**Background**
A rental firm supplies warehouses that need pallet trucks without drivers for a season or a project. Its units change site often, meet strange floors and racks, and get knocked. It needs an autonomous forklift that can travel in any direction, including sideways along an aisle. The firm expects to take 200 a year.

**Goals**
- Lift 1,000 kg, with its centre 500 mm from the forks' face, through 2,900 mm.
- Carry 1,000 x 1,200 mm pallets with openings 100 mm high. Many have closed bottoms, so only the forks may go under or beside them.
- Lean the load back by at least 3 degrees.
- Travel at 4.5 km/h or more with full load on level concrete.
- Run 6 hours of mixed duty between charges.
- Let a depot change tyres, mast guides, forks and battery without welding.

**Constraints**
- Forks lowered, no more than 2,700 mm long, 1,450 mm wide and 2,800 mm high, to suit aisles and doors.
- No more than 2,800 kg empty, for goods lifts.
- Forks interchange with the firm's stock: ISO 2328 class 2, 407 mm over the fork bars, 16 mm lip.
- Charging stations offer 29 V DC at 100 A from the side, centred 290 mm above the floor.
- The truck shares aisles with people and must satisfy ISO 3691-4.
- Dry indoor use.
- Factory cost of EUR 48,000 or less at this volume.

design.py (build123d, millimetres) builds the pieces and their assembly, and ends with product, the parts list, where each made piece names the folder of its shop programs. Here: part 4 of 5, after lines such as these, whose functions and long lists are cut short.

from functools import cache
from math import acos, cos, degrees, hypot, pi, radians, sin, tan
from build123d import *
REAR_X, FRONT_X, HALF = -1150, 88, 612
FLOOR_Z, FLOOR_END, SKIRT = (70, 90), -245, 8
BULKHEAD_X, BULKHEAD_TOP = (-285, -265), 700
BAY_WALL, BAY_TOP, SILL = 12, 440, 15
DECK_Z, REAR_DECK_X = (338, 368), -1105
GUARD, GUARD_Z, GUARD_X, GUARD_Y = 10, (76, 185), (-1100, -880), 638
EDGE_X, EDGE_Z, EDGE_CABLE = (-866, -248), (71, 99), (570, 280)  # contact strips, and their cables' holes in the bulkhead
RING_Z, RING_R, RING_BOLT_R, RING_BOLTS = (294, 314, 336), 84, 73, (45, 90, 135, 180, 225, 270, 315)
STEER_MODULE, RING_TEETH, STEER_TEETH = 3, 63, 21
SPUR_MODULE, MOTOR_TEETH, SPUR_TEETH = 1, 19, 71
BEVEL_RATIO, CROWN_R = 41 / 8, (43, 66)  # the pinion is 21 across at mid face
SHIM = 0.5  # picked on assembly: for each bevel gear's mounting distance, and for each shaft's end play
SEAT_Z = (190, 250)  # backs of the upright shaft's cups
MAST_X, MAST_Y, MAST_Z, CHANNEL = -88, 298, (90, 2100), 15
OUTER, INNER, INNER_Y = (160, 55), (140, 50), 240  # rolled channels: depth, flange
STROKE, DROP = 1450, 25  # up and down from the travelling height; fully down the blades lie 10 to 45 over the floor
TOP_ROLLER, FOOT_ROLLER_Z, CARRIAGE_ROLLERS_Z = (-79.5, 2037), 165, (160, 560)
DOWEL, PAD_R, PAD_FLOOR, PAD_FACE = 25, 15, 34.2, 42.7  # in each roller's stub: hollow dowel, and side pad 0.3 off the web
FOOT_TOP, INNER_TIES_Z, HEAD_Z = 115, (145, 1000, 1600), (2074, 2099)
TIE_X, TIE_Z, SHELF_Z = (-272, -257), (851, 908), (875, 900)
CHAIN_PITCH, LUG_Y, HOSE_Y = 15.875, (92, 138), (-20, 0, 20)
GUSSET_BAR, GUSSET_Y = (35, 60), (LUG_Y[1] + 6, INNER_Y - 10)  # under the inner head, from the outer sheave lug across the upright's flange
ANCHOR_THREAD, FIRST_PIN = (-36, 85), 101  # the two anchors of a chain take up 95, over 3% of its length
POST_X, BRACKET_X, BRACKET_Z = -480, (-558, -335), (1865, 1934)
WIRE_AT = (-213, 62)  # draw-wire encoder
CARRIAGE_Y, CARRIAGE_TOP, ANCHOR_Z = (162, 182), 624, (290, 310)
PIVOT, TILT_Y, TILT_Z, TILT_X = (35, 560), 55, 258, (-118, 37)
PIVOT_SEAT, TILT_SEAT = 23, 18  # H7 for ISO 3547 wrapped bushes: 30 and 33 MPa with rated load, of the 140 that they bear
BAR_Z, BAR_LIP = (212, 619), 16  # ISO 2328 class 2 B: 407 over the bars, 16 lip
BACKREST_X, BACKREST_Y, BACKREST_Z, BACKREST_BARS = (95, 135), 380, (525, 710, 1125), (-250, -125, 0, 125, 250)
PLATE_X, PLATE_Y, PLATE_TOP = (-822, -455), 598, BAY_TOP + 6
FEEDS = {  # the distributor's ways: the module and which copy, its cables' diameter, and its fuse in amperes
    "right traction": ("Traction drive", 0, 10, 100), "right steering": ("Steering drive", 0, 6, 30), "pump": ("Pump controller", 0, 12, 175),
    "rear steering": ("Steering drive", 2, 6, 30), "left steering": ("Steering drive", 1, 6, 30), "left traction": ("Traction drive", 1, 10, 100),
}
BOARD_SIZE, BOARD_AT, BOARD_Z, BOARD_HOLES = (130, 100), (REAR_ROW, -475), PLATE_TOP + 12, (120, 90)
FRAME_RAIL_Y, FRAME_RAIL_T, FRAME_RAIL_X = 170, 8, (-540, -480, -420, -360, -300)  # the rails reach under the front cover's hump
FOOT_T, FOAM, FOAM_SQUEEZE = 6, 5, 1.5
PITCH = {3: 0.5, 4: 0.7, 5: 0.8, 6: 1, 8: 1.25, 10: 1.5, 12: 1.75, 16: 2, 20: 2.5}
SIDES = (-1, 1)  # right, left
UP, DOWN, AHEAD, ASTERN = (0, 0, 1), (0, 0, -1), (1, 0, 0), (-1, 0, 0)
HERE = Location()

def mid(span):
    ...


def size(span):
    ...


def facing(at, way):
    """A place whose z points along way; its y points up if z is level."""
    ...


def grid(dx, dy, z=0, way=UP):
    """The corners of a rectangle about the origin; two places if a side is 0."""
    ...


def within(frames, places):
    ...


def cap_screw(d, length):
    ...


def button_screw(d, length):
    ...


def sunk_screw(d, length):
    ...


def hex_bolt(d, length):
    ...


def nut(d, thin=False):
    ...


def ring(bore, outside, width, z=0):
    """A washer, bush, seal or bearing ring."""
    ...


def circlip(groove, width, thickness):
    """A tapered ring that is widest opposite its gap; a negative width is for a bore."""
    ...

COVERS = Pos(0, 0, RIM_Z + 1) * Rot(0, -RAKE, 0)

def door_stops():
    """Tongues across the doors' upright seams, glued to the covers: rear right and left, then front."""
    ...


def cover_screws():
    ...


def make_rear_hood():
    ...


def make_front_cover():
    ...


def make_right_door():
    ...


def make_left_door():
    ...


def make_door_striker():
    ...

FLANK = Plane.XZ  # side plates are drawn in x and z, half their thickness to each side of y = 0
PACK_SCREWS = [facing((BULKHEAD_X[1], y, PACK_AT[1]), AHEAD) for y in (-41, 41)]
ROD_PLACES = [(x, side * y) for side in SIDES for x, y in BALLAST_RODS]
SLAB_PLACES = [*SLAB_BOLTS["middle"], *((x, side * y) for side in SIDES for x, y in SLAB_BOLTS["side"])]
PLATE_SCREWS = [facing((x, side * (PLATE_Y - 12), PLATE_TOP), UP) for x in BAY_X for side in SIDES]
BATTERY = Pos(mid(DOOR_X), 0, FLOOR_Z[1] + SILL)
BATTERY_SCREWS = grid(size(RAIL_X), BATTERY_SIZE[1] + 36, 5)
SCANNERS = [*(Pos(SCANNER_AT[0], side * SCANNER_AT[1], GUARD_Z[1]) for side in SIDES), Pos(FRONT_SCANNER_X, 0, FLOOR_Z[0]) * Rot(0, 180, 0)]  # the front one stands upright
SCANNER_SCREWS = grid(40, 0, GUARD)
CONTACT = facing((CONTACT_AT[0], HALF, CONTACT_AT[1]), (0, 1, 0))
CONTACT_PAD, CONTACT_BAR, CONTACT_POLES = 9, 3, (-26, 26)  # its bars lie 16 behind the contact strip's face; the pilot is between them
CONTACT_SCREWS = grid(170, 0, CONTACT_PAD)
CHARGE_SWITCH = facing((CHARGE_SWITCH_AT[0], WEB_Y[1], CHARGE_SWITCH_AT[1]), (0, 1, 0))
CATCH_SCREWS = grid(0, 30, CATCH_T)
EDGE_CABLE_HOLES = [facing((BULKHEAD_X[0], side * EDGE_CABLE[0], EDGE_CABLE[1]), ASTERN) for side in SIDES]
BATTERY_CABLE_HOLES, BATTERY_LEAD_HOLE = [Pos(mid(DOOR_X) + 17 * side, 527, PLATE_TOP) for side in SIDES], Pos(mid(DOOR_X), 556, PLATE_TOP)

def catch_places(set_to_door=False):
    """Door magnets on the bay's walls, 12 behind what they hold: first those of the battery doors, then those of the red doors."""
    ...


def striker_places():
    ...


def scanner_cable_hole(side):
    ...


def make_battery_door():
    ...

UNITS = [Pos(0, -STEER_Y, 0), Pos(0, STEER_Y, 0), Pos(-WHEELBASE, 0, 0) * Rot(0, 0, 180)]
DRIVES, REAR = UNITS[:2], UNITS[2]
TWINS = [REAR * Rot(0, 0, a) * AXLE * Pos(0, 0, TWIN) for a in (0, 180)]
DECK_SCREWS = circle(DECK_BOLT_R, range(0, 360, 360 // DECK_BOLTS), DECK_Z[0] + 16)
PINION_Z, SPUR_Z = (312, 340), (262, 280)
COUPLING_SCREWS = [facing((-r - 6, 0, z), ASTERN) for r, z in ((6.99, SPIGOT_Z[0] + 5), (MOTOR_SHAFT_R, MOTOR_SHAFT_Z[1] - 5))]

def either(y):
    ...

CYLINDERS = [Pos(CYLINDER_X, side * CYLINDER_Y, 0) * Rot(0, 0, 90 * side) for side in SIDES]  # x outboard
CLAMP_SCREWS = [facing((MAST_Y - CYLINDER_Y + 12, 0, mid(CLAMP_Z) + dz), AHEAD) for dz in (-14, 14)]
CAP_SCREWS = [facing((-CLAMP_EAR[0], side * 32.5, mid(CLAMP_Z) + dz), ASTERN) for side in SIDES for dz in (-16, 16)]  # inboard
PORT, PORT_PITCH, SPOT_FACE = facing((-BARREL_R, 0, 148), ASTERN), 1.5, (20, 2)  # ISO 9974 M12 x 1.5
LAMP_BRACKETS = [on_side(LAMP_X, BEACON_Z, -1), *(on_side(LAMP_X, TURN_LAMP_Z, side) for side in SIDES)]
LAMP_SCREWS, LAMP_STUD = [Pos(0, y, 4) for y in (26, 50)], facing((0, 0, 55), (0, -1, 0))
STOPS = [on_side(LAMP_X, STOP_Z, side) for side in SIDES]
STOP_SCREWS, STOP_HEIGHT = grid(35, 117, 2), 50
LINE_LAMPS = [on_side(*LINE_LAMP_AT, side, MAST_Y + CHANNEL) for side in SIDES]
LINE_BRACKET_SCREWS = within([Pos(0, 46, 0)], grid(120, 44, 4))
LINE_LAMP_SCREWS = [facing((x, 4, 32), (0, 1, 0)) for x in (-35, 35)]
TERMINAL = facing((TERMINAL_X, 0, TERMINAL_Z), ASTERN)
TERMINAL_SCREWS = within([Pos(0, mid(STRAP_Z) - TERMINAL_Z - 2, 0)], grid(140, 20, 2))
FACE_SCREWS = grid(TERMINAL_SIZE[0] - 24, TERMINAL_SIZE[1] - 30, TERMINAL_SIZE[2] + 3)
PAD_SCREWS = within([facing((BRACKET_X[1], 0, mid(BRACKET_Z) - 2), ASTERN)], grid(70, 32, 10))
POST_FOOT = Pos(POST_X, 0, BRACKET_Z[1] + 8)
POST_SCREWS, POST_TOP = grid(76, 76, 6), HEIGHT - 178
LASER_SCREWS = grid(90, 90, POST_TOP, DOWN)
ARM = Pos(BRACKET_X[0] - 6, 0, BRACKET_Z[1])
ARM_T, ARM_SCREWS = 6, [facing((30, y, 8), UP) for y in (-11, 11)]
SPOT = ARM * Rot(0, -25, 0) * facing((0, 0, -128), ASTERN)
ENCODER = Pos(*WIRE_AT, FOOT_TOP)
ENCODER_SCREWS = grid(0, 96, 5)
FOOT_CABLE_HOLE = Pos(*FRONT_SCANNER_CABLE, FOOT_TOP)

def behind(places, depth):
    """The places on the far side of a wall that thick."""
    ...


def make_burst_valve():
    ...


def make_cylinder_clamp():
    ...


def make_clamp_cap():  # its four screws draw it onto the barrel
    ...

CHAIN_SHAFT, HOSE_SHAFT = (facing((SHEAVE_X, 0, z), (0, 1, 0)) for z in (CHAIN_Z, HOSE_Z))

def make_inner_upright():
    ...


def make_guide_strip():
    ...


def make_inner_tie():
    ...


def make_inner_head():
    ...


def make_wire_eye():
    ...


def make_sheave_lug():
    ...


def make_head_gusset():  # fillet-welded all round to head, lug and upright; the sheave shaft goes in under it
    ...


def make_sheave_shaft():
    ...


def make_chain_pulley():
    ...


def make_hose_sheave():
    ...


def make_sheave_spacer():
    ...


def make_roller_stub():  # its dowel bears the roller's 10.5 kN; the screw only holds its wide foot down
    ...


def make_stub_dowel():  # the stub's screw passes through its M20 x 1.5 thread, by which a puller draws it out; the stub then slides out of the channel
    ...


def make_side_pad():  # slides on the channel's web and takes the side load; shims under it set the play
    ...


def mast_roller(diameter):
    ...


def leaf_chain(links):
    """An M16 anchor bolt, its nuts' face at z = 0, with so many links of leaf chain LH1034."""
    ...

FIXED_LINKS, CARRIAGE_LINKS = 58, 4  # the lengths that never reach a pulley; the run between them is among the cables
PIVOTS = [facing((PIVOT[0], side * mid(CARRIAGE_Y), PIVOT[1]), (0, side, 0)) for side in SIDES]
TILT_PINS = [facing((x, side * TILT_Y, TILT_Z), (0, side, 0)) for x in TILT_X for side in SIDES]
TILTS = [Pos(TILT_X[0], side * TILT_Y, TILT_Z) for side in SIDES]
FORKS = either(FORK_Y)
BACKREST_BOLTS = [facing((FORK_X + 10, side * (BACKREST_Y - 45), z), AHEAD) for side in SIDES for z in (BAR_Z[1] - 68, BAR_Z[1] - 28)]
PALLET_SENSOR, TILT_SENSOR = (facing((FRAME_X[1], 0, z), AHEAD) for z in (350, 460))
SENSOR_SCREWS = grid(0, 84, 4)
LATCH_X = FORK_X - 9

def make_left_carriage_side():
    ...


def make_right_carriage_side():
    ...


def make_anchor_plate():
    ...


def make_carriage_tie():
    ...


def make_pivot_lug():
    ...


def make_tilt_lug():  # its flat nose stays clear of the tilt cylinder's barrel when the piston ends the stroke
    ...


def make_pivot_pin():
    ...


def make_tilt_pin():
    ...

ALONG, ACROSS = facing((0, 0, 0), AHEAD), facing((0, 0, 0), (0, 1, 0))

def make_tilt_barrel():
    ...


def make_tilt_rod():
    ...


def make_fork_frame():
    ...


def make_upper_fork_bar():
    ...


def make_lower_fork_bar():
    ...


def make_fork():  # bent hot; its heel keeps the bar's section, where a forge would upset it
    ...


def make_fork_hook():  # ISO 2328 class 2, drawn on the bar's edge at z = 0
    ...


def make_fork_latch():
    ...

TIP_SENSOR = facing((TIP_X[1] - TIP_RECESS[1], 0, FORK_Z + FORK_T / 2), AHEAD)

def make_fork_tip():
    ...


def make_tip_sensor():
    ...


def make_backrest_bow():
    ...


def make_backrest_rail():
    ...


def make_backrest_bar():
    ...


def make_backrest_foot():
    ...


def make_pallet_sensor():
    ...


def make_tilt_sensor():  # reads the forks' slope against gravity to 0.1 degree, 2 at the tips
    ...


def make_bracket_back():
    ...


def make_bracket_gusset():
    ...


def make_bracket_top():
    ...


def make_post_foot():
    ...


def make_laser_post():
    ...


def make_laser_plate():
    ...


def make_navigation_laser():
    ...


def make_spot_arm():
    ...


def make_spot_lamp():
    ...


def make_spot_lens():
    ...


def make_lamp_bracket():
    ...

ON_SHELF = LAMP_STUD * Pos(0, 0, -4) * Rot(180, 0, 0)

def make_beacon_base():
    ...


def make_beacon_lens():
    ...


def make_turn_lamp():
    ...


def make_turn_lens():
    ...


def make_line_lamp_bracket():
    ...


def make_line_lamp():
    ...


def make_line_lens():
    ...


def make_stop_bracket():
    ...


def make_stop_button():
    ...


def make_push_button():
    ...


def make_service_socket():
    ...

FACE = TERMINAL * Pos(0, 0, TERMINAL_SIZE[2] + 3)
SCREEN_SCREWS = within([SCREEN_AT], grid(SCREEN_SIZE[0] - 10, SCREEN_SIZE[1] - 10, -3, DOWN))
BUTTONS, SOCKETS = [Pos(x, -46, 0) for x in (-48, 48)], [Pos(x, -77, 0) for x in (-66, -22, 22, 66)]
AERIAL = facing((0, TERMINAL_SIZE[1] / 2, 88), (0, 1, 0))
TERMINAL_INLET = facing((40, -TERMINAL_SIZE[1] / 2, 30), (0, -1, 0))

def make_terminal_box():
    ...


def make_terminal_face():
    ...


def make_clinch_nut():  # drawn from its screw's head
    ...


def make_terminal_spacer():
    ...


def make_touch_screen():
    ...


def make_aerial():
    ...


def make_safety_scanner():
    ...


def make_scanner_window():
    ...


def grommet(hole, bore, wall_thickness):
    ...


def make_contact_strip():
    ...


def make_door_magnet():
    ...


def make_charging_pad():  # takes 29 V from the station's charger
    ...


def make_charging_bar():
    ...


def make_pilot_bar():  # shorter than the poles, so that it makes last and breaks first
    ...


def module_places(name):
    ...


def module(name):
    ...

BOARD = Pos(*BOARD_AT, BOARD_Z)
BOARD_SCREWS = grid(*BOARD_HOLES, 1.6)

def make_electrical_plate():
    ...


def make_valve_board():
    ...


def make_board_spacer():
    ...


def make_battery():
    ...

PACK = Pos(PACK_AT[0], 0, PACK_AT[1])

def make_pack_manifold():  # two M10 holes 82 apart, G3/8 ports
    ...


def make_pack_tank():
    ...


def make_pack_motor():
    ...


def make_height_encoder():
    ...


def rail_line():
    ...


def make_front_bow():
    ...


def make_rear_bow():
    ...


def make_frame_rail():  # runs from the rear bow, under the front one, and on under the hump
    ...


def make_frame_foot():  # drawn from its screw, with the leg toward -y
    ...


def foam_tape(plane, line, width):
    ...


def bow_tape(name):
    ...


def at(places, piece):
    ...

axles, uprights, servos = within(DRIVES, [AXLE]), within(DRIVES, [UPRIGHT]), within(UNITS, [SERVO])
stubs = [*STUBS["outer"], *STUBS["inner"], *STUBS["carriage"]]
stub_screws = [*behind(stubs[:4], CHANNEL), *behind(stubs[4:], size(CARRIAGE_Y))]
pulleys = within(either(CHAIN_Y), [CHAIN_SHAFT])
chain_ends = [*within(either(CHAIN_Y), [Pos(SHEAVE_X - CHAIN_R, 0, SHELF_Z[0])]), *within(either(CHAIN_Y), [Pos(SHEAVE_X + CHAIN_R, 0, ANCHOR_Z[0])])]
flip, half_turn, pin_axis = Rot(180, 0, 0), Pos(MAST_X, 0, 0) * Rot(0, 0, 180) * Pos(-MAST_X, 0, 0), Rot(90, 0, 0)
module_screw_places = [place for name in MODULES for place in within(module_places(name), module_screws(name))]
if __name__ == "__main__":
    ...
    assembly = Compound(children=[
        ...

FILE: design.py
        *at(within(CYLINDERS, [facing((0, 0, MAST_Z[0]), DOWN)]), sunk_screw(10, 35)),  # Base screw
        *at(within(CYLINDERS, [PORT]), ring(12.2, 18, SPOT_FACE[1], -SPOT_FACE[1])),  # Port seal
        *at(within(CYLINDERS, [PORT]), make_burst_valve()),  # Burst valve
        *at(CYLINDERS, make_cylinder_clamp()),  # Cylinder clamp
        *at(CYLINDERS, make_clamp_cap()),  # Clamp cap
        *at(within(CYLINDERS, CAP_SCREWS), cap_screw(5, 35)),  # Cap screw
        *at(within(CYLINDERS, CLAMP_SCREWS), hex_bolt(8, 22)),  # Clamp bolt
        # inner mast
        *at([half_turn, HERE], make_inner_upright()),  # Inner upright
        *at(either(INNER_Y + 17.5), make_guide_strip()),  # Guide strip
        *at([Pos(0, 0, z) for z in INNER_TIES_Z], make_inner_tie()),  # Inner tie
        make_inner_head(),  # Inner head-1
        *at([Pos(0, side * y, 0) for side in SIDES for y in LUG_Y], make_sheave_lug()),  # Sheave lug
        *at(either(mid(GUSSET_Y)), make_head_gusset()),  # Head gusset
        *at([CHAIN_SHAFT, HOSE_SHAFT], make_sheave_shaft()),  # Sheave shaft
        *at(within([CHAIN_SHAFT, HOSE_SHAFT], [turned * Pos(0, 0, LUG_Y[1] + 6.35) for turned in (flip, HERE)]), circlip(23.9, 3, 1.2)),  # Circlip 25
        *at(pulleys, ring(25, 40, 33.6, -16.8)),  # Pulley hub
        *at(pulleys, make_chain_pulley()),  # Chain pulley
        HOSE_SHAFT * make_hose_sheave(),  # Hose sheave-1
        *at(within([HOSE_SHAFT], [flip, HERE]), make_sheave_spacer()),  # Sheave spacer
        *at(chain_ends[:2], leaf_chain(FIXED_LINKS)),  # Leaf chain
        *at(chain_ends[2:], leaf_chain(CARRIAGE_LINKS)),  # Chain anchor
        *at([end * place for end, plate in zip(chain_ends, (SHELF_Z, SHELF_Z, ANCHOR_Z, ANCHOR_Z)) for place in (Pos(0, 0, size(plate)), flip)], nut(16)),  # Anchor nut
        *at(stubs, make_roller_stub()),  # Roller stub
        *at(stubs, make_stub_dowel()),  # Stub dowel
        *at(stub_screws, sunk_screw(16, 45)),  # Stub screw
        *at(stubs, ring(20, 28, SHIM, PAD_FLOOR)),  # Pad shim
        *at(stubs, make_side_pad()),  # Side pad
        *at([*stubs[:2], *stubs[4:]], ring(40, 58, 25, 10)),  # Roller hub
        *at([*stubs[:2], *stubs[4:]], mast_roller(INNER[0] - 2 * CHANNEL - 0.5)),  # Mast roller
        *at(stubs[2:4], ring(40, 58, 25, 10)),  # Foot roller hub
        *at(stubs[2:4], mast_roller(OUTER[0] - 2 * CHANNEL - 0.5)),  # Foot roller
        *at(within(stubs, [Pos(0, 0, 35.05)]), circlip(37.5, 4.4, 1.75)),  # Circlip 40
        ENCODER * make_height_encoder(),  # Height encoder-1
        *at(within([ENCODER], ENCODER_SCREWS), cap_screw(5, 12)),  # Encoder screw
        facing((*WIRE_AT, HEAD_Z[0]), DOWN) * make_wire_eye(),  # Wire eye-1
        # carriage
        Pos(0, -mid(CARRIAGE_Y), 0) * make_right_carriage_side(),  # Right carriage side-1
        Pos(0, mid(CARRIAGE_Y), 0) * make_left_carriage_side(),  # Left carriage side-1
        make_anchor_plate(),  # Anchor plate-1
        make_carriage_tie(),  # Carriage tie-1
        *at([Pos(pin.position) * Pos(0, dy, 0) * Rot(0, -90 * (k < 2), 0) * pin_axis for k, pin in enumerate(TILT_PINS) for dy in (-15.5, 15.5)], make_tilt_lug()),  # Tilt lug
        *at(within(TILT_PINS, [Pos(0, 0, dz) for dz in (-15.5, 15.5)]), ring(16.02, TILT_SEAT, 10, -5)),  # Tilt bush
        *at(PIVOTS, ring(20.02, PIVOT_SEAT, 20, -10)),  # Pivot bush
        *at(PIVOTS, make_pivot_pin()),  # Pivot pin
        *at(TILTS, make_tilt_barrel()),  # Tilt cylinder
        *at(TILTS, make_tilt_rod()),  # Tilt rod
        *at(TILT_PINS, make_tilt_pin()),  # Tilt pin
        *at(within(TILT_PINS, [Pos(0, 0, 20.85)]), circlip(15.2, 2.2, 1)),  # Circlip 16
        # fork frame
        make_fork_frame(),  # Fork frame-1
        make_upper_fork_bar(),  # Upper fork bar-1
        make_lower_fork_bar(),  # Lower fork bar-1
        *at([Pos(pin.position) * Pos(0, dy, 0) * pin_axis for pin in PIVOTS for dy in (-20.5, 20.5)], make_pivot_lug()),  # Pivot lug
        *at(FORKS, make_fork()),  # Fork
        *at(within(FORKS, [Pos(0, 0, BAR_Z[1]), Pos(0, 0, BAR_Z[0] - 0.8) * flip]), make_fork_hook()),  # Fork hook
        *at(FORKS, make_fork_tip()),  # Fork tip
        *at(within(FORKS, [Pos(LATCH_X, 0, BAR_Z[1])]), make_fork_latch()),  # Fork latch
        *at(within(FORKS, [TIP_SENSOR]), make_tip_sensor()),  # Tip sensor
        make_backrest_bow(),  # Backrest bow-1
        make_backrest_rail(),  # Backrest rail-1
        *at([Pos(0, y, 0) for y in BACKREST_BARS], make_backrest_bar()),  # Backrest bar
        *at(either(BACKREST_Y - 45), make_backrest_foot()),  # Backrest foot
        *at(BACKREST_BOLTS, hex_bolt(12, 25)),  # Backrest bolt
        PALLET_SENSOR * make_pallet_sensor(),  # Pallet sensor-1
        TILT_SENSOR * make_tilt_sensor(),  # Tilt sensor-1

        *at(within([PALLET_SENSOR, TILT_SENSOR], SENSOR_SCREWS), cap_screw(6, 20)),  # Sensor screw
        # mast head
        make_bracket_back(),  # Bracket back-1
        *at(either(65), make_bracket_gusset()),  # Bracket gusset
        make_bracket_top(),  # Bracket top-1
        *at(PAD_SCREWS, cap_screw(8, 25)),  # Bracket screw
        POST_FOOT * make_post_foot(),  # Post foot-1
        Pos(POST_X, 0, 0) * make_laser_post(),  # Laser post-1
        Pos(POST_X, 0, 0) * make_laser_plate(),  # Laser plate-1
        *at(within([POST_FOOT], POST_SCREWS), button_screw(6, 12)),  # Post screw
        Pos(POST_X, 0, 0) * make_navigation_laser(),  # Navigation laser-1
        *at(within([Pos(POST_X, 0, 0)], LASER_SCREWS), cap_screw(5, 16)),  # Laser screw
        ARM * make_spot_arm(),  # Spot arm-1
        *at(within([ARM], ARM_SCREWS), cap_screw(5, 16)),  # Arm screw
        SPOT * make_spot_lamp(),  # Spot lamp-1
        SPOT * make_spot_lens(),  # Spot lens-1
        *at(behind([SPOT], ARM_T), cap_screw(8, 16)),  # Spot screw
        # lamps and stop buttons
        *at(LAMP_BRACKETS, make_lamp_bracket()),  # Lamp bracket
        *at(within(LAMP_BRACKETS, LAMP_SCREWS), button_screw(6, 16)),  # Lamp screw
        LAMP_BRACKETS[0] * ON_SHELF * make_beacon_base(),  # Beacon base-1
        LAMP_BRACKETS[0] * ON_SHELF * make_beacon_lens(),  # Beacon lens-1
        *at(within(LAMP_BRACKETS[1:], [ON_SHELF]), make_turn_lamp()),  # Turn lamp
        *at(within(LAMP_BRACKETS[1:], [ON_SHELF]), make_turn_lens()),  # Turn lens
        *at(within(LAMP_BRACKETS, [LAMP_STUD]), nut(10)),  # Lamp nut
        *at(LINE_LAMPS, make_line_lamp_bracket()),  # Line lamp bracket
        *at(within(LINE_LAMPS, LINE_BRACKET_SCREWS), button_screw(6, 16)),  # Line bracket screw
        *at(LINE_LAMPS, make_line_lamp()),  # Line lamp
        *at(LINE_LAMPS, make_line_lens()),  # Line lens
        *at(within(LINE_LAMPS, LINE_LAMP_SCREWS), button_screw(6, 12)),  # Line lamp screw
        *at(STOPS, make_stop_bracket()),  # Stop bracket
        *at(within(STOPS, STOP_SCREWS), button_screw(5, 12)),  # Stop screw
        *at([*within(STOPS, [Pos(0, 0, STOP_HEIGHT)]), FACE * BUTTONS[1]], make_stop_button()),  # Emergency stop button
        FACE * BUTTONS[0] * make_push_button(),  # Start button-1
        *at([*behind(within(STOPS, [Pos(0, 0, STOP_HEIGHT)]), 2), *behind(within([FACE], BUTTONS[::-1]), 3)], nut(22)),  # Button nut
        # terminal
        TERMINAL * make_terminal_box(),  # Terminal box-1
        *at(behind(within([TERMINAL], TERMINAL_SCREWS), 2), make_terminal_spacer()),  # Terminal spacer
        *at(within([TERMINAL], TERMINAL_SCREWS), cap_screw(6, 35)),  # Terminal screw
        FACE * make_terminal_face(),  # Terminal face-1
        *at(within([TERMINAL], FACE_SCREWS), button_screw(4, 8)),  # Face screw
        *at(within([TERMINAL], FACE_SCREWS), make_clinch_nut()),  # Clinch nut
        FACE * make_touch_screen(),  # Touch screen-1
        *at(within([FACE], SCREEN_SCREWS), cap_screw(3, 8)),  # Screen screw
        *at(within([FACE], SOCKETS), make_service_socket()),  # Service socket
        *at(behind(within([FACE], SOCKETS), 3), nut(12, thin=True)),  # Socket nut
        TERMINAL * TERMINAL_INLET * grommet(24, 19, 2),  # Terminal grommet-1
        TERMINAL * AERIAL * make_aerial(),  # Aerial-1
        *at(behind([TERMINAL * AERIAL], 2), nut(12)),  # Aerial nut
        # supply and controls
        BATTERY * make_battery(),  # Battery-1
        *at(within([BATTERY], BATTERY_SCREWS), hex_bolt(8, 16)),  # Battery bolt
        CONTACT * make_charging_pad(),  # Charging pad-1
        *at([CONTACT * Pos(0, y, 0) for y in CONTACT_POLES], make_charging_bar()),  # Charging bar
        CONTACT * make_pilot_bar(),  # Pilot bar-1
        *at(within([CONTACT], CONTACT_SCREWS), sunk_screw(8, 20)),  # Pad screw
        PACK * make_pack_manifold(),  # Valve block-1
        PACK * make_pack_tank(),  # Oil tank-1
        PACK * make_pack_motor(),  # Pump motor-1
        *at(PACK_SCREWS, sunk_screw(10, 35)),  # Pack screw
        make_electrical_plate(),  # Electrical plate-1
        *at(within(PLATE_SCREWS, [Pos(0, 0, FOOT_T)]), cap_screw(6, 20)),  # Plate screw
        *at(module_places("Traction drive"), module("Traction drive")),  # Traction drive
        *at(module_places("Steering drive"), module("Steering drive")),  # Steering drive
        *at(module_places("Pump controller"), module("Pump controller")),  # Pump controller
        *at(module_places("Power distributor"), module("Power distributor")),  # Power distributor
        *at(module_places("Main contactor"), module("Main contactor")),  # Main contactor
        *at(module_places("Precharge unit"), module("Precharge unit")),  # Precharge unit
        *at(module_places("Branch fuses"), module("Branch fuses")),  # Branch fuses
        *at(module_places("Main fuse"), module("Main fuse")),  # Main fuse
        *at(module_places("Isolator"), module("Isolator")),  # Isolator
        *at(module_places("Converter"), module("Converter")),  # Converter
        *at(module_places("Safety controller"), module("Safety controller")),  # Safety controller
        *at(module_places("Navigation computer"), module("Navigation computer")),  # Navigation computer
        *at(module_places("Radio router"), module("Radio router")),  # Radio router
        CHARGE_SWITCH * module("Charging contactor"),  # Charging contactor-1
        *at(module_screw_places, cap_screw(5, 10)),  # Module screw
        *at(within([BOARD], grid(*BOARD_HOLES, PLATE_TOP - BOARD_Z)), make_board_spacer()),  # Board spacer
        BOARD * make_valve_board(),  # Valve board-1
        *at(within([BOARD], BOARD_SCREWS), cap_screw(3, 8)),  # Board screw
        *at(SCANNERS, make_safety_scanner()),  # Safety scanner
        *at(SCANNERS, make_scanner_window()),  # Scanner window
        *at([*map(scanner_cable_hole, SIDES), FOOT_CABLE_HOLE], grommet(12, 6, SKIRT)),  # Scanner grommet
        *at(EDGE_CABLE_HOLES, grommet(20, 5, size(BULKHEAD_X))),  # Bulkhead grommet
        *at(BATTERY_CABLE_HOLES, grommet(24, 16, PLATE_TOP - BAY_TOP)),  # Battery grommet
        BATTERY_LEAD_HOLE * grommet(12, 6, PLATE_TOP - BAY_TOP),  # Lead grommet-1
        facing((POST_X, 0, BRACKET_Z[1]), DOWN) * grommet(30, 6, 14),  # Post grommet-1
        *at(within(SCANNERS, SCANNER_SCREWS), button_screw(4, 16)),  # Scanner screw
        *at([Pos(mid(EDGE_X), side * HALF, mid(EDGE_Z)) * Rot(0, 0, 90 - 90 * side) for side in SIDES], make_contact_strip()),  # Contact strip
        # covers
        *at([place * Rot(0, 0, 180 * (place.position.Y < 0)) for place in PLATE_SCREWS], make_frame_foot()),  # Frame foot
        make_front_bow(),  # Front bow-1
        make_rear_bow(),  # Rear bow-1
        *at(either(FRAME_RAIL_Y), make_frame_rail()),  # Frame rail
        bow_tape("front"),  # Seam tape-1
        bow_tape("rear"),  # Bow tape-1
        *at(either(FRAME_RAIL_Y), foam_tape(FLANK, rail_line(), FRAME_RAIL_T)),  # Rail tape
        COVERS * make_rear_hood(),  # Rear hood-1
        COVERS * make_front_cover(),  # Front cover-1
        *at(cover_screws(), button_screw(6, 10)),  # Cover screw
        COVERS * make_right_door(),  # Right door-1
        COVERS * make_left_door(),  # Left door-1
        *at([*striker_places(), *door_stops()], make_door_striker()),  # Door striker
        *at(either(HALF - SKIRT / 2), make_battery_door()),  # Battery door
        *at(catch_places(set_to_door=True), make_door_magnet()),  # Door magnet
        *at(within(within(catch_places(), CATCH_SCREWS), [Pos(0, 0, -4.5)]), cap_screw(4, 12)),  # Catch screw
    ])

    # ============================================================ the product
    def copies(*kinds, group=0):
        """Names of copies. A kind is a name, or (name, how many); group says which set of that many is meant."""
        kinds = [(kind, 1) if isinstance(kind, str) else kind for kind in kinds]
        return [f"{name}-{group * count + k + 1}" for name, count in kinds for k in range(count)]

    def numbered(name, *numbers):
        return [f"{name}-{n}" for n in numbers]

    def made(material, finish, *names):
        return {name: {"folder": name.lower().replace(" ", "_"), "material": material, "finish": finish} for name in names}

    def standard(**sizes):
        return {name.replace("_", " "): {"bought": bought} for name, bought in sizes.items()}

    def bought(what, material, finish, threads=(), **parts):
        """A bought unit and the grams of each of its parts; the threads are in its first part."""
        entries = {name.replace("_", " "): {"bought": what, "material": material, "finish": finish, "grams": grams} for name, grams in parts.items()}
        if threads:
            next(iter(entries.values()))["threads"] = threads
        return entries

    def xyz(place):
        return [round(v, 3) for v in (place.position if isinstance(place, Location) else place)]

    def way(place):
        return xyz(Axis(place).direction)

    def thread(d, places, start, end, male=False, pitch=None):
        return [{"male": male, "d": d, "pitch": pitch or PITCH[d], "from": xyz(place * Pos(0, 0, -start)), "to": xyz(place * Pos(0, 0, -end))} for place in places]

    GREY, RED, BLACK, BRIGHT = "#4f6b7d paint", "#f0401c paint", "black paint", "steel"
    S355, S235, C45, CRMO = "structural steel S355", "mild steel S235", "steel C45", "alloy steel 42CrMo4"
    STEEL, PLASTIC, ALUMINIUM = "steel", "ABS", "aluminium"
    CHASSIS = ["Floor", "Well wall", "Bay wall", "Bulkhead", "Web", "Wheel cheek", "Right deck", "Left deck", "Rear deck", "Rear skirt", "Right skirt", "Left skirt", "Door sill", "Battery rail",
               "Battery guide", "Scanner arm", "Scanner guard", "Pinion guard", "Cover tab"]
    MAST = ["Right upright", "Left upright", "Mount cheek", "Mount tie", "Mast foot", "Tie cheek", "Tie bar", "Anchor shelf", "Anchor rib", "Head plate", "Head tube", "Tube cap", "Bracket pad",
            "Clamp bracket", "Terminal strap", "Fitting plate", "Inner upright", "Guide strip", "Inner tie", "Inner head", "Sheave lug", "Head gusset"]
    CARRIAGE = ["Right carriage side", "Left carriage side", "Anchor plate", "Carriage tie", "Tilt lug", "Fork frame", "Upper fork bar", "Lower fork bar", "Pivot lug"]
    # Screws from M5 up go in with medium thread lock; those through the ABS covers have a nylon patch instead, which doesn't crack them.
    # The ballast, 1,040 kg, is the counterweight that a truck without support legs needs.
    COUPLING = "curved-tooth gear coupling 48 x 54, bores 14 and 19, 16 N m, 48 N m peak, 0.3 offset"
    anchor_thread = thread(16, [HERE], -ANCHOR_THREAD[1], -ANCHOR_THREAD[0], True)
    pieces = {
        **made(S355, GREY, *CHASSIS, *MAST, *CARRIAGE),
        **made(S235, GREY, "Battery door", "Backrest bow", "Backrest rail", "Backrest bar", "Backrest foot", "Bracket back", "Bracket gusset", "Bracket top", "Post foot", "Laser post", "Laser plate",
               "Spot arm", "Lamp bracket", "Line lamp bracket", "Stop bracket", "Terminal box", "Terminal face"),
        **made(S235, BLACK, "Low ballast", "Top ballast", "Middle ballast", "Side ballast", "Frame foot", "Front bow", "Rear bow", "Frame rail"),
        **made(S355, BLACK, "Wheel carrier", "Wheel post", "Case lid", "Gear cover", "Drive hub", "Rear hub", "Cylinder barrel", "Cylinder base", "Cylinder collar", "Fork hook", "Fork tip"),
        **made("ductile iron", BLACK, "Gear case"),
        **made(CRMO, BLACK, "Fork"),
        **made(CRMO, BRIGHT, "Wheel shaft", "Rear axle", "Roller stub", "Stub dowel", "Sheave shaft", "Pivot pin", "Tilt pin"),
        **made("case-hardening steel 16MnCr5", "steel", "Motor pinion", "Spur wheel", "Steering pinion"),
        **made(C45, BRIGHT, "End washer", "Axle washer", "Bearing spacer", "Axle spacer", "Hub spacer", "Lift piston"),
        **made(C45, "chrome", "Piston rod"),
        **made("cast iron", BLACK, "Cylinder gland"),
        **made(S235, "zinc steel", "Door striker", "Terminal spacer", "Sheave spacer"),
        **made("aluminium 6061-T6", "aluminium", "Cylinder clamp", "Clamp cap"),
        **made("aluminium 5052-H32", "aluminium", "Electrical plate"),
        **made("aluminium 5052-H32", BLACK, "Rating plate"),
        **made("acetal (POM)", "black plastic", "Hose sheave", "Side pad"),
        **made("ABS", RED, "Rear hood", "Front cover", "Right door", "Left door"),
        **made("FR4", "green plastic", "Valve board"),
        **standard(Ballast_rod="ROD M20x550", Ballast_washer="ISO7089 M20", Ballast_nut="ISO4032 M20", Ballast_bolt="ISO4017 M20x170", Ring_screw="ISO4762 M10x55", Deck_screw="ISO4762 M8x35",
                   Servo_screw="ISO4762 M6x20", End_screw="ISO10642 M10x25", Axle_screw="ISO10642 M10x25", Lid_screw="ISO10642 M6x20", Lid_seal="ORING 131x3", Cover_seal="ORING 163x3", Rod_end_seal="ORING 15x2.5",
                   Socket_nut="ISO4035 M12x1", Hose_bolt="ISO4017 M6x20", Motor_screw="ISO4762 M8x25", Coupling_screw="ISO4026 M5x6", Cap_screw="ISO4762 M5x35",
                   Wheel_bolt="ISO4017 M12x25", Mast_bolt="ISO4017 M16x40", Gland_screw="ISO4762 M5x20", Piston_screw="ISO4762 M12x55", Rod_screw="ISO10642 M12x45", Base_screw="ISO10642 M10x35",
                   Clamp_bolt="ISO4017 M8x22", Anchor_nut="ISO4032 M16", Encoder_screw="ISO4762 M5x12", Backrest_bolt="ISO4017 M12x25", Sensor_screw="ISO4762 M6x20", Bracket_screw="ISO4762 M8x25",
                   Post_screw="ISO7380 M6x12", Laser_screw="ISO4762 M5x16", Arm_screw="ISO4762 M5x16", Spot_screw="ISO4762 M8x16", Lamp_screw="ISO7380 M6x16", Lamp_nut="ISO4032 M10",
                   Line_bracket_screw="ISO7380 M6x16", Line_lamp_screw="ISO7380 M6x12", Stop_screw="ISO7380 M5x12", Terminal_screw="ISO4762 M6x35", Face_screw="ISO7380 M4x8",
                   Screen_screw="ISO4762 M3x8", Aerial_nut="ISO4032 M12", Battery_bolt="ISO4017 M8x16", Pad_screw="ISO10642 M8x20", Pack_screw="ISO10642 M10x35",
                   Plate_screw="ISO4762 M6x20", Module_screw="ISO4762 M5x10", Board_screw="ISO4762 M3x8", Scanner_screw="ISO7380 M4x16", Cover_screw="ISO7380 M6x10", Catch_screw="ISO4762 M4x12"),
        # steering and traction
        **bought("sealed cross-roller slewing bearing with outer gear, module 3, 63 teeth", STEEL, BRIGHT, thread(8, DECK_SCREWS, 16, 40), Slewing_hub=3300, Slewing_gear=3800),
        **bought("steering servo motor 24 V 400 W with brake, safe absolute encoder and planetary gearbox 80:1", ALUMINIUM, BLACK, thread(10, [facing((0, 0, PINION_Z[0]), DOWN)], 1, 24), Servo_shaft=700, Steering_servo=4800),
        **bought("traction servo motor 24 V 1.8 kW 7.7 N m with keyed shaft, brake of 4 to 5 N m and safe encoder", ALUMINIUM, BLACK, Traction_motor=8500, Traction_rotor=3500),
        **bought(COUPLING, STEEL, BRIGHT, thread(5, COUPLING_SCREWS[:1], -3, 6), Pinion_coupling_hub=155),
        **bought(COUPLING, STEEL, BRIGHT, thread(5, COUPLING_SCREWS[1:], -0.5, 6), Motor_coupling_hub=130),
        **bought(COUPLING, "PA6", "white plastic", Coupling_sleeve=26),
        **bought("spiral bevel reducer set 41:8, case-hardened and lapped", STEEL, BRIGHT, Bevel_pinion=340, Crown_wheel=2100),
        **bought("taper roller bearing 32008", STEEL, BRIGHT, Hub_bearing_cone=150, Hub_bearing_cup=120),
        **bought("taper roller bearing 30205", STEEL, BRIGHT, Lid_bearing_cone=80, Lid_bearing_cup=70),
        **bought("taper roller bearing 30204", STEEL, BRIGHT, Pinion_bearing_inner_ring=70, Pinion_bearing_outer_ring=55),
        **bought("shim ring DIN 988 40 x 50 x 0.5", STEEL, BRIGHT, Crown_shim=2.8),
        **bought("shim ring DIN 988 42 x 52 x 0.5", STEEL, BRIGHT, Lid_shim=3),
        **bought("shim ring DIN 988 37 x 47 x 0.5", STEEL, BRIGHT, Pinion_shim=2.5),
        **bought("support washer DIN 988 20 x 28 x 2", STEEL, BRIGHT, Spur_washer=4.7),
        **bought("shim ring DIN 988 20 x 28 x 0.5", STEEL, BRIGHT, Pad_shim=1.2),
        **bought("ball bearing 6002", STEEL, BRIGHT, Ball_bearing_inner_ring=11, Ball_bearing_outer_ring=19),
        **bought("drawn cup needle roller bearing HK 1512", STEEL, BRIGHT, Needle_bearing=11),
        **bought("ball bearing 6207-2RS", STEEL, BRIGHT, Wheel_bearing_inner_ring=100, Wheel_bearing_outer_ring=190),
        **bought("radial shaft seal 48 x 62 x 8, NBR", "rubber NBR", "black rubber", Shaft_seal=15),
        **bought("radial shaft seal 15 x 26 x 7, NBR", "rubber NBR", "black rubber", Pinion_seal=4),
        **bought("breather plug M6 with sintered filter", "brass C360", "brass", thread(6, [HERE], 0, 6, True), Breather=1),
        **bought("grease nipple DIN 71412 A M6", STEEL, "zinc steel", thread(6, [HERE], 0, 5.5, True), Grease_nipple=3),
        **bought("oil plug M10 with hexagon socket, coated thread", STEEL, "zinc steel", thread(10, [HERE], 0, 12, True), Oil_plug=6),
        **bought("press-on polyurethane tyre 230 x 75 on a steel band of 180 H8 bore", "polyurethane", "#9a4a30 plastic", Tyre=2400),
        **bought("parallel key DIN 6885 A 8 x 7 x 25", STEEL, BRIGHT, Pinion_key=9),
        **bought("parallel key DIN 6885 A 10 x 8 x 50", STEEL, BRIGHT, Shaft_key=30),
        **bought("parallel key DIN 6885 A 6 x 6 x 28", STEEL, BRIGHT, Spur_key=7.5),
        **bought("parallel key DIN 6885 A 6 x 6 x 20", STEEL, BRIGHT, Rotor_key=5),
        **bought("parallel key DIN 6885 A 5 x 5 x 20", STEEL, BRIGHT, Motor_key=3.7),
        **{name: {"bought": f"circlip {size}", "material": "spring steel", "finish": "blackened steel", "grams": grams, "flexible": True} for name, size, grams in (
            ("Bore circlip", "DIN 472 47 x 1.75", 7), ("Circlip 16", "DIN 471 16 x 1", 0.6), ("Circlip 20", "DIN 471 20 x 1.2", 1.5), ("Circlip 25", "DIN 471 25 x 1.2", 2),
            ("Circlip 40", "DIN 471 40 x 1.75", 6))},
        # mast and hydraulics
        **bought("sealed mast roller 109.5 x 40", STEEL, BRIGHT, Roller_hub=270, Mast_roller=1700),
        **bought("sealed mast roller 129.5 x 40", STEEL, BRIGHT, Foot_roller_hub=270, Foot_roller=2700),
        **bought("leaf chain pulley 120 x 25 with sealed bearing", STEEL, BRIGHT, Pulley_hub=200, Chain_pulley=1900),
        **bought("leaf chain LH1034, fixed end with M16 anchor bolt", STEEL, "blackened steel", anchor_thread, Leaf_chain=1900),
        **bought("leaf chain LH1034, carriage end with M16 anchor bolt", STEEL, "blackened steel", anchor_thread, Chain_anchor=400),
        **bought("countersunk socket screw ISO 10642 M16 x 45", STEEL, "blackened steel", thread(16, [HERE], 9, 45, True), Stub_screw=78),
        **bought("piston U-cup 45 x 35 x 7.3, 93 Shore A, 400 bar", "TPU", "blue rubber", Piston_seal=4),
        **bought("twin clamp for two 11 hoses, with M6 insert", "PP", "black plastic", thread(6, [facing((0, 0, 0), DOWN)], 0, 18), Hose_clamp=25),
        **bought("metal-cased rod wiper 35 x 45 x 7", "rubber NBR", "black rubber", Rod_wiper=5),
        "Guide ring": {"bought": "split piston guide ring 45 x 42 x 9.6", "material": "PTFE", "finish": "black plastic", "grams": 4, "flexible": True},
        **bought("hose burst valve M12 x 1.5, 250 bar", STEEL, "zinc steel", thread(12, [HERE], 0, 14, True, PORT_PITCH), Burst_valve=70),
        **bought("copper sealing ring DIN 7603 A 12 x 18 x 2", "copper", "copper", Port_seal=2.5),
        **bought("hydraulic bulkhead union M16 with hose ends", STEEL, "zinc steel", thread(16, [HERE], 0, 34, True, 1.5), Bulkhead_fitting=170),
        **bought("lock nut M16 x 1.5", STEEL, "zinc steel", thread(16, [HERE], 0, -8, False, 1.5), Fitting_nut=12),
        **bought("double-acting hydraulic cylinder 40 / 20, stroke 34.5, 160 bar, with load-holding valve and PTFE-bushed eyes", STEEL, BLACK, Tilt_cylinder=1100, Tilt_rod=500),
        **bought("fork latch pin for ISO 2328 class 2", STEEL, "zinc steel", Fork_latch=55),
        **bought("wrapped bush ISO 3547 20 x 23 x 20, steel-backed bronze with PTFE lining, runs dry", STEEL, "bronze", Pivot_bush=15),
        **bought("wrapped bush ISO 3547 16 x 18 x 10, steel-backed bronze with PTFE lining, runs dry", STEEL, "bronze", Tilt_bush=4),
        **bought("hydraulic power pack 24 V 3 kW, 3.7 ml gear pump, 8 l tank, 2 relief, check, lift and tilt valves, proportional lowering seat valve with 10 l/min pressure compensator, dual pressure transmitter",
                 ALUMINIUM, "aluminium", thread(10, [PACK.inverse() * place for place in PACK_SCREWS], size(BULKHEAD_X), size(BULKHEAD_X) + 20), Valve_block=4500, Oil_tank=7500, Pump_motor=11000),
        **bought("draw-wire encoder 24 V, two channels", ALUMINIUM, "aluminium", Height_encoder=900),
        **bought("draw-wire end stud M6", STEEL, "zinc steel", thread(6, [HERE], 0, 14, True), Wire_eye=10),
        # sensors, lamps and controls
        **bought("safety laser scanner 24 V 4 W, protective field to 5 m, two channels", PLASTIC, "#2a8fd8 plastic", thread(4, SCANNER_SCREWS, GUARD, GUARD + 9), Safety_scanner=230, Scanner_window=20),
        **bought("navigation laser scanner 24 V 12 W, Ethernet", ALUMINIUM, "dark grey paint", thread(5, LASER_SCREWS, 8, 20), Navigation_laser=2400),
        **bought("photoelectric sensor M12, 24 V", STEEL, "nickel", thread(12, [HERE], 0, 30, True, 1), Tip_sensor=30),
        **bought("laser distance sensor 24 V, 50 to 500 mm", PLASTIC, "black plastic", Pallet_sensor=200),
        **bought("inclinometer 24 V, 10 degrees each way, CANopen", ALUMINIUM, "aluminium", Tilt_sensor=150),
        **bought("self-adhesive safety contact edge, two channels", "rubber EPDM", "black rubber", Contact_strip=400),
        **bought("blue LED spot lamp 24 V 10 W", ALUMINIUM, BLACK, thread(8, [facing((0, 0, 0), DOWN)], 0, 12), Spot_lamp=420, Spot_lens=15),
        **bought("blue LED line lamp 24 V 12 W", ALUMINIUM, BLACK, thread(6, LINE_LAMP_SCREWS, 4, 13), Line_lamp=650, Line_lens=20),
        **bought("amber LED beacon 24 V 3 W with sounder", PLASTIC, "black plastic", thread(10, [HERE], 0, 16, True), Beacon_base=160, Beacon_lens=70),
        **bought("amber LED turn lamp 24 V 2 W", PLASTIC, "black plastic", thread(10, [HERE], 0, 16, True), Turn_lamp=130, Turn_lens=30),
        **bought("emergency stop button 22 mm, two break contacts", PLASTIC, "red plastic", thread(22, [HERE], 0, 14, True, 1), Emergency_stop_button=50),
        **bought("push button 22 mm", PLASTIC, "green plastic", thread(22, [HERE], 0, 14, True, 1), Start_button=35),
        **bought("button nut M22 x 1", PLASTIC, "black plastic", thread(22, [HERE], 0, -6, False, 1), Button_nut=2),
        **bought("panel socket M12", STEEL, "nickel", thread(12, [HERE], 0, 14, True, 1), Service_socket=15),
        **bought("touch screen 5 inch 24 V 5 W", PLASTIC, "black plastic", thread(3, SCREEN_SCREWS, 3, 9.5), Touch_screen=350),
        **bought("push-in cable grommet for a 12 hole", "rubber EPDM", "black rubber", Scanner_grommet=1.5),
        **bought("push-in cable grommet for a 24 hole", "rubber EPDM", "black rubber", Terminal_grommet=2),
        **bought("push-in cable grommet for a 20 hole", "rubber EPDM", "black rubber", Bulkhead_grommet=8),
        **bought("push-in cable grommet for a 30 hole", "rubber EPDM", "black rubber", Post_grommet=12),
        **bought("push-in grommet for a 15 cable in a 24 hole", "rubber EPDM", "black rubber", Battery_grommet=4),
        **bought("push-in grommet for a 6 cable in a 12 hole", "rubber EPDM", "black rubber", Lead_grommet=1.3),
        **bought("self-clinching nut M4", STEEL, "zinc steel", thread(4, [HERE], 3.1, 7.5), Clinch_nut=1),
        **bought("twin Wi-Fi aerial", PLASTIC, "black plastic", thread(12, [HERE], 0, 16, True), Aerial=90),
        **bought("door magnet 60 N in a screw-on case", "ferrite magnet", "black plastic", Door_magnet=28),
        **bought("brass spacer M3 x 12, male and female", "brass C360", "brass", [*thread(3, [HERE], 0, 5, True), *thread(3, [Pos(0, 0, BOARD_Z - PLATE_TOP)], 0, 8)], Board_spacer=2),
        **bought("lithium iron phosphate battery 24 V 280 Ah with management board on CAN, protection and thermistors", STEEL, "dark grey paint", Battery=62000),
        **bought("two-pole charging contactor 24 V 150 A with pilot input, CANopen", PLASTIC, "black plastic", Charging_contactor=1100),
        **bought("side charging contact 30 V DC 100 A with pilot", PLASTIC, "black plastic", Charging_pad=250, Charging_bar=70, Pilot_bar=17),
        **bought("self-adhesive closed-cell foam tape 20 x 5", "foam", "black rubber", Seam_tape=14),
        **bought("self-adhesive closed-cell foam tape 10 x 5", "foam", "black rubber", Bow_tape=7),
        **bought("self-adhesive closed-cell foam tape 8 x 5", "foam", "black rubber", Rail_tape=1.3),
        **bought("servo controller 24 V 200 A peak, CANopen, safe torque off, brake output", ALUMINIUM, "aluminium", Traction_drive=2000),
        **bought("servo controller 24 V 60 A peak, CANopen, safe torque off, brake output", ALUMINIUM, "aluminium", Steering_drive=700),
        **bought("pump motor controller 24 V 250 A, CANopen, two-channel enable", ALUMINIUM, "aluminium", Pump_controller=1500),
        **bought(f"power distributor 24 V 400 A with return bar and fuses of {', '.join(str(feed[3]) for feed in FEEDS.values())} A", PLASTIC, "black plastic", Power_distributor=1400),
        **bought("contactor 24 V 400 A", PLASTIC, "black plastic", Main_contactor=850),
        **bought("precharge unit 24 V: relay and resistor 10 ohm 50 W", ALUMINIUM, "aluminium", Precharge_unit=250),
        **bought("fuse block with fuses 125 A, 20 A and 5 A", PLASTIC, "black plastic", Branch_fuses=300),
        **bought("slow-blow fuse 250 A in its holder", PLASTIC, "black plastic", Main_fuse=220),
        **bought("battery isolator switch 24 V 400 A", PLASTIC, "red plastic", Isolator=450),
        **bought("isolated converter 24 V to 24 V 300 W", ALUMINIUM, "aluminium", Converter=600),
        **bought("safety controller 24 V 8 W with speed and position monitor and 6 A relay outputs", PLASTIC, "yellow plastic", Safety_controller=900),
        **bought("navigation computer 24 V 40 W", ALUMINIUM, "aluminium", Navigation_computer=1900),
        **bought("5G and Wi-Fi router 24 V 6 W", ALUMINIUM, "aluminium", Radio_router=450),
    }
    pieces["Floor"]["threads"] = thread(20, [Pos(x, y, FLOOR_Z[1]) for x, y in ROD_PLACES + SLAB_PLACES], 0, size(FLOOR_Z))
    for name, finish in {"Scanner window": "black plastic", "Spot lens": "#3a6cff plastic", "Line lens": "#3a6cff plastic", "Beacon lens": "#ffa010 plastic", "Turn lens": "#f09018 plastic",
                         "Charging bar": "copper", "Pilot bar": "copper", "Oil tank": "white plastic", "Pump motor": BLACK, "Servo shaft": BRIGHT, "Traction rotor": BRIGHT, "Tilt rod": "chrome"}.items():
        pieces[name]["finish"] = finish

    # ------------------------------------------------------------ bodies, joints and drives
    HANDS = ("right", "left")
    bodies, joints, couples, loops, drives = {"chassis": []}, [], [], [], []

    def body(name, members, on, kind, place, **words):
        """A body and its joint, which runs along the z of that place."""
        bodies[name] = members
        joints.append({"name": name, "type": kind, "on": on, "moves": name, "at": xyz(place), "axis": way(place), **words})

    for k, (unit, name, swing) in enumerate(zip(UNITS, (*HANDS, "rear"), ([-5, 185], [-185, 5], [-5, 185]))):
        carried = copies("Gear case", "Case lid", ("Lid screw", 6), "Lid seal", "Lid shim", ("Oil plug", 2), "Shaft seal", "Hub bearing cup", "Lid bearing cup", ("Pinion bearing outer ring", 2), ("Pinion shim", 2), "Bore circlip",
                         "Ball bearing outer ring", "Needle bearing", "Gear cover", "Cover seal", "Pinion seal", "Breather", group=k)
        if name == "rear":
            carried = copies("Wheel carrier", "Wheel post", "Rear axle", "Axle spacer", ("Hub spacer", 2), ("Wheel bearing inner ring", 4), ("Axle washer", 2), ("Axle screw", 2))
        body(f"{name} steering", [*copies("Slewing gear", ("Ring screw", 7), group=k), *carried], "chassis", "hinge", unit * Pos(0, 0, RING_Z[1]), range=swing)
        body(f"{name} servo", [*copies("Servo shaft", "Pinion key", "Steering pinion", group=k), *copies("End washer", "End screw", group=k + 2)], "chassis", "hinge", servos[k] * Pos(0, 0, DECK_Z[1]))
        couples.append({"follows": f"{name} servo", "drive": f"{name} steering", "ratio": -RING_TEETH / STEER_TEETH, "between": copies("Steering pinion", "Slewing gear", group=k)})
        # 1.27 N m at 3,000 rpm through 80:1 and 3:1, at 82%
        drives.append({"joint": f"{name} steering", "by": copies("Steering servo", "Servo shaft", group=k), "rated": 250, "peak": 500, "speed": 75, "brake": True})
    for k, name in enumerate(HANDS):
        steered = f"{name} steering"
        body(f"{name} wheel", copies("Wheel shaft", "Hub bearing cone", "Lid bearing cone", "Shaft key", "Crown shim", "Crown wheel", "End washer", "End screw", "Drive hub", "Tyre", ("Wheel bolt", 5), group=k), steered, "hinge", axles[k])
        body(f"{name} bevel pinion", copies("Bevel pinion", ("Pinion bearing inner ring", 2), "Bearing spacer", "Spur washer", "Spur key", "Spur wheel", "Circlip 20", group=k), steered, "hinge", uprights[k] * Pos(0, 0, mid(SEAT_Z)))
        body(f"{name} rotor", copies("Traction rotor", "Rotor key", "Motor coupling hub", "Coupling sleeve", "Pinion coupling hub", ("Coupling screw", 2), "Motor pinion", "Motor key", "Ball bearing inner ring", group=k),
             steered, "hinge", DRIVES[k] * Pos(0, 0, DECK_Z[1]))
        body(f"rear wheel {k + 1}", [*copies("Rear hub", ("Wheel bearing outer ring", 2), group=k), f"Tyre-{k + 3}"], "rear steering", "hinge", TWINS[k])
        couples += [{"follows": f"{name} bevel pinion", "drive": f"{name} wheel", "ratio": BEVEL_RATIO, "between": copies("Bevel pinion", "Crown wheel", group=k), "unit": True},
                    {"follows": f"{name} rotor", "drive": f"{name} bevel pinion", "ratio": -SPUR_TEETH / MOTOR_TEETH, "between": copies("Motor pinion", "Spur wheel", group=k)}]
        # 7.7 N m at 2,200 rpm through 71:19 and 41:8, at 95%: 5 km/h
        drives.append({"joint": f"{name} wheel", "by": copies("Traction motor", "Traction rotor", group=k), "rated": 138, "peak": 340, "speed": 690, "brake": True, "with": steered})

    def stub(n):
        return [f"{name}-{n}" for name in ("Roller stub", "Stub dowel", "Stub screw", "Pad shim", "Side pad", "Circlip 40")]

    inner_weldment = copies(("Inner upright", 2), ("Guide strip", 2), ("Inner tie", 3), "Inner head", ("Sheave lug", 4), ("Head gusset", 2))
    body("lift", [*inner_weldment, *stub(3), *stub(4), *copies(("Foot roller hub", 2), ("Sheave shaft", 2), ("Circlip 25", 4), ("Pulley hub", 2), ("Sheave spacer", 2), "Wire eye", ("Piston rod", 2),
                                                               ("Lift piston", 2), ("Piston screw", 2), ("Piston seal", 2), ("Rod end seal", 2), ("Guide ring", 2), ("Rod screw", 2))],
         "chassis", "slide", Pos(MAST_X, 0, TOP_ROLLER[1]), range=[-DROP, STROKE])
    body("carriage", [*copies("Right carriage side", "Left carriage side", "Anchor plate", "Carriage tie", ("Tilt lug", 4), ("Tilt bush", 4), ("Pivot bush", 2), ("Tilt pin", 2), ("Circlip 16", 2), ("Chain anchor", 2)),
                      *(name for n in range(5, 9) for name in stub(n)), *numbered("Roller hub", 3, 4, 5, 6), *numbered("Anchor nut", 5, 6, 7, 8)],
         "lift", "slide", Pos(MAST_X, 0, mid(CARRIAGE_ROLLERS_Z)), range=[-DROP, STROKE])
    body("tilt", [*copies("Fork frame", "Upper fork bar", "Lower fork bar", ("Pivot lug", 4), ("Pivot pin", 2), ("Fork", 2), ("Fork hook", 4), ("Fork tip", 2), ("Fork latch", 2), ("Tip sensor", 2), "Backrest bow",
                          "Backrest rail", ("Backrest bar", 5), ("Backrest foot", 2), ("Backrest bolt", 4), "Pallet sensor", "Tilt sensor", ("Sensor screw", 4)),
                  *copies(("Tilt lug", 4), ("Tilt bush", 4), ("Tilt pin", 2), ("Circlip 16", 2), ("Circlip 20", 2), group=1)],
         "carriage", "hinge", facing((PIVOT[0], 0, PIVOT[1]), (0, -1, 0)), range=[-2, 4])
    for k, name in enumerate(HANDS):
        body(f"{name} tilt cylinder", copies("Tilt cylinder", group=k), "carriage", "hinge", TILT_PINS[k], range=[-3, 3])
        body(f"{name} tilt rod", copies("Tilt rod", group=k), f"{name} tilt cylinder", "slide", TILTS[k] * Pos(110, 0, 0) * ALONG, range=[-11.5, 23])
        loops.append({"between": [f"{name} tilt rod", "tilt"], "at": xyz(TILT_PINS[k + 2]), "axis": [0, 1, 0]})
        body(f"{name} chain pulley", copies("Chain pulley", group=k), "lift", "hinge", pulleys[k])
    body("hose sheave", ["Hose sheave-1"], "lift", "hinge", HOSE_SHAFT)
    rollers = [*numbered("Mast roller", 1, 2), *numbered("Foot roller", 1, 2), *numbered("Mast roller", 3, 4, 5, 6)]
    roller_hubs = [*numbered("Roller hub", 1, 2), *numbered("Foot roller hub", 1, 2), *numbered("Roller hub", 3, 4, 5, 6)]
    for k, on in enumerate(["chassis"] * 2 + ["lift"] * 2 + ["carriage"] * 4):
        body(f"roller {k + 1}", [rollers[k]], on, "hinge", stubs[k] * Pos(0, 0, 22))
    couples.append({"follows": "carriage", "drive": "lift", "ratio": 1, "cable": True})
    # Lowering: the proportional valve meters 0.5 to 10 l/min, 5 to 105 mm/s at the forks; its compensator holds that from 19 bar (empty) to 81 (rated load)
    # Tilt: two bores of 40 on an arm of 302, at 100 bar and at the pump's relief of 130
    drives += [{"joint": "lift", "by": ["Cylinder barrel-1", "Piston rod-1"], "rated": 31800, "peak": 33400, "speed": 52, "brake": True},
               {"joint": "tilt", "by": ["Tilt cylinder-1", "Tilt rod-1"], "rated": 7500, "peak": 9800, "speed": 3, "brake": True}]

    # ------------------------------------------------------------ joins
    joins = []

    def join(kind, firsts, seconds):
        """Joins in turn; the shorter list is shared out evenly."""
        firsts, seconds = ([names] if isinstance(names, str) else names for names in (firsts, seconds))
        count = max(len(firsts), len(seconds))
        joins.extend([firsts[k * len(firsts) // count], seconds[k * len(seconds) // count], kind] for k in range(count))

    def two(name):
        return copies((name, 2))

    skirts, decks, outers, sides = (copies(f"Right {name}", f"Left {name}") for name in ("skirt", "deck", "upright", "carriage side"))
    join("weld", "Floor-1", [*copies(("Well wall", 2), ("Bay wall", 2), "Bulkhead", ("Web", 2), ("Wheel cheek", 2), "Rear skirt", ("Door sill", 2), ("Battery rail", 2)), *skirts])
    join("weld", "Bay wall-1", [*two("Well wall"), "Rear deck-1", "Rear skirt-1"])
    join("weld", "Bay wall-2", [*two("Web"), *skirts])
    join("weld", "Bulkhead-1", [*two("Web"), *two("Wheel cheek"), *decks, *skirts])
    join("weld", "Rear deck-1", two("Well wall"))
    join("weld", decks, two("Wheel cheek"))
    join("weld", decks, skirts)
    join("weld", [*decks, "Rear deck-1"], copies(("Pinion guard", 3)))
    join("weld", "Floor-1", [*two("Scanner guard"), "Scanner arm-1"])
    join("weld", two("Bay wall"), numbered("Battery guide", 1, 3, 2, 4))
    join("weld", "Rear skirt-1", [*numbered("Scanner guard", 3, 4), *numbered("Cover tab", 5, 6, 7, 8)])
    join("weld", skirts, numbered("Cover tab", 1, 3, 2, 4))
    for plates in ("Mount cheek", "Tie cheek", "Head plate", "Clamp bracket"):
        join("weld", outers, two(plates))
    for tie, cheeks in (("Mount tie-1", "Mount cheek"), ("Mount tie-2", "Mount cheek"), ("Tie bar-1", "Tie cheek"), ("Head tube-1", "Head plate")):
        join("weld", tie, two(cheeks))
    join("weld", "Mast foot-1", [*outers, "Mount tie-1", *two("Mount cheek")])
    join("weld", "Anchor shelf-1", ["Tie bar-1", "Anchor rib-1"])
    join("weld", two("Head plate"), two("Tube cap"))
    join("weld", "Head tube-1", "Bracket pad-1")
    join("weld", "Terminal strap-1", outers)
    join("weld", "Fitting plate-1", outers[0])
    join("weld", two("Cylinder barrel"), two("Cylinder base"))

    join("weld", two("Cylinder barrel"), two("Cylinder collar"))
    for half in ("Cylinder clamp", "Clamp cap"):
        join("clamp", two(half), two("Cylinder barrel"))
    join("weld", two("Inner upright"), two("Guide strip"))
    for tie in (*copies(("Inner tie", 3)), "Inner head-1"):
        join("weld", tie, two("Inner upright"))
    join("weld", "Inner head-1", copies(("Sheave lug", 4)))
    for neighbours in ("Inner head-1", two("Inner upright"), numbered("Sheave lug", 2, 4)):
        join("weld", neighbours, two("Head gusset"))
    join("weld", "Anchor plate-1", [*sides, *copies(("Tilt lug", 4))])
    join("weld", "Carriage tie-1", sides)
    join("weld", "Fork frame-1", [*copies("Upper fork bar", "Lower fork bar", ("Pivot lug", 4)), *copies(("Tilt lug", 4), group=1)])
    join("weld", two("Fork"), copies(("Fork hook", 4)))
    join("weld", two("Fork"), two("Fork tip"))
    join("glue", "Tie cheek-1", "Rating plate-1")
    for rail in ("Backrest bow-1", "Backrest rail-1"):
        join("weld", rail, copies(("Backrest bar", 5)))
    join("weld", "Backrest bow-1", ["Backrest rail-1", *two("Backrest foot")])
    join("weld", "Bracket top-1", ["Bracket back-1", *two("Bracket gusset")])
    join("weld", "Bracket back-1", two("Bracket gusset"))
    join("weld", "Laser post-1", ["Post foot-1", "Laser plate-1"])
    join("weld", "Wheel post-1", "Wheel carrier-1")
    join("press", "Wheel post-1", "Rear axle-1")
    join("press", copies(("Tyre", 4)), [*two("Drive hub"), *two("Rear hub")])
    join("press", two("Gear case"), two("Shaft seal"))
    join("press", two("Gear case"), two("Hub bearing cup"))
    join("press", two("Gear case"), copies(("Pinion bearing outer ring", 4)))
    join("press", two("Case lid"), two("Lid bearing cup"))
    join("press", two("Wheel shaft"), two("Hub bearing cone"))
    join("press", two("Wheel shaft"), two("Lid bearing cone"))
    join("press", two("Bevel pinion"), copies(("Pinion bearing inner ring", 4)))
    join("press", two("Motor pinion"), two("Ball bearing inner ring"))
    join("press", two("Gear cover"), two("Ball bearing outer ring"))  # N7; the straight teeth give no thrust
    join("press", two("Gear case"), two("Needle bearing"))
    join("press", two("Gear cover"), two("Pinion seal"))
    join("press", [*outers, *two("Inner upright"), *(side for side in sides for _ in CARRIAGE_ROLLERS_Z)], copies(("Stub dowel", 8)))  # the weldment takes the press's force, and none goes through a roller
    join("press", copies(("Roller stub", 8)), copies(("Side pad", 8)))
    join("press", two("Rear hub"), copies(("Wheel bearing outer ring", 4)))
    join("press", sides, two("Pivot bush"))
    join("press", copies(("Tilt lug", 8)), numbered("Tilt bush", 2, 1, 3, 4, 6, 5, 7, 8))
    join("press", two("Cylinder gland"), two("Rod wiper"))
    join("glue", ["Right door-1", "Left door-1"], copies(("Door striker", 4)))
    join("rests", two("Fork latch"), numbered("Fork hook", 1, 3))  # the latch's own spring presses it into the bar's notch
    join("glue", ["Rear hood-1", "Front cover-1"], copies(("Door striker", 4), group=1))  # the same plates, as stops behind the doors' edges
    join("press", ["Rear skirt-1", "Rear skirt-1", "Mast foot-1", "Terminal box-1", "Electrical plate-1"], copies(("Scanner grommet", 3), "Terminal grommet", "Lead grommet"))  # grommets squeeze their holes
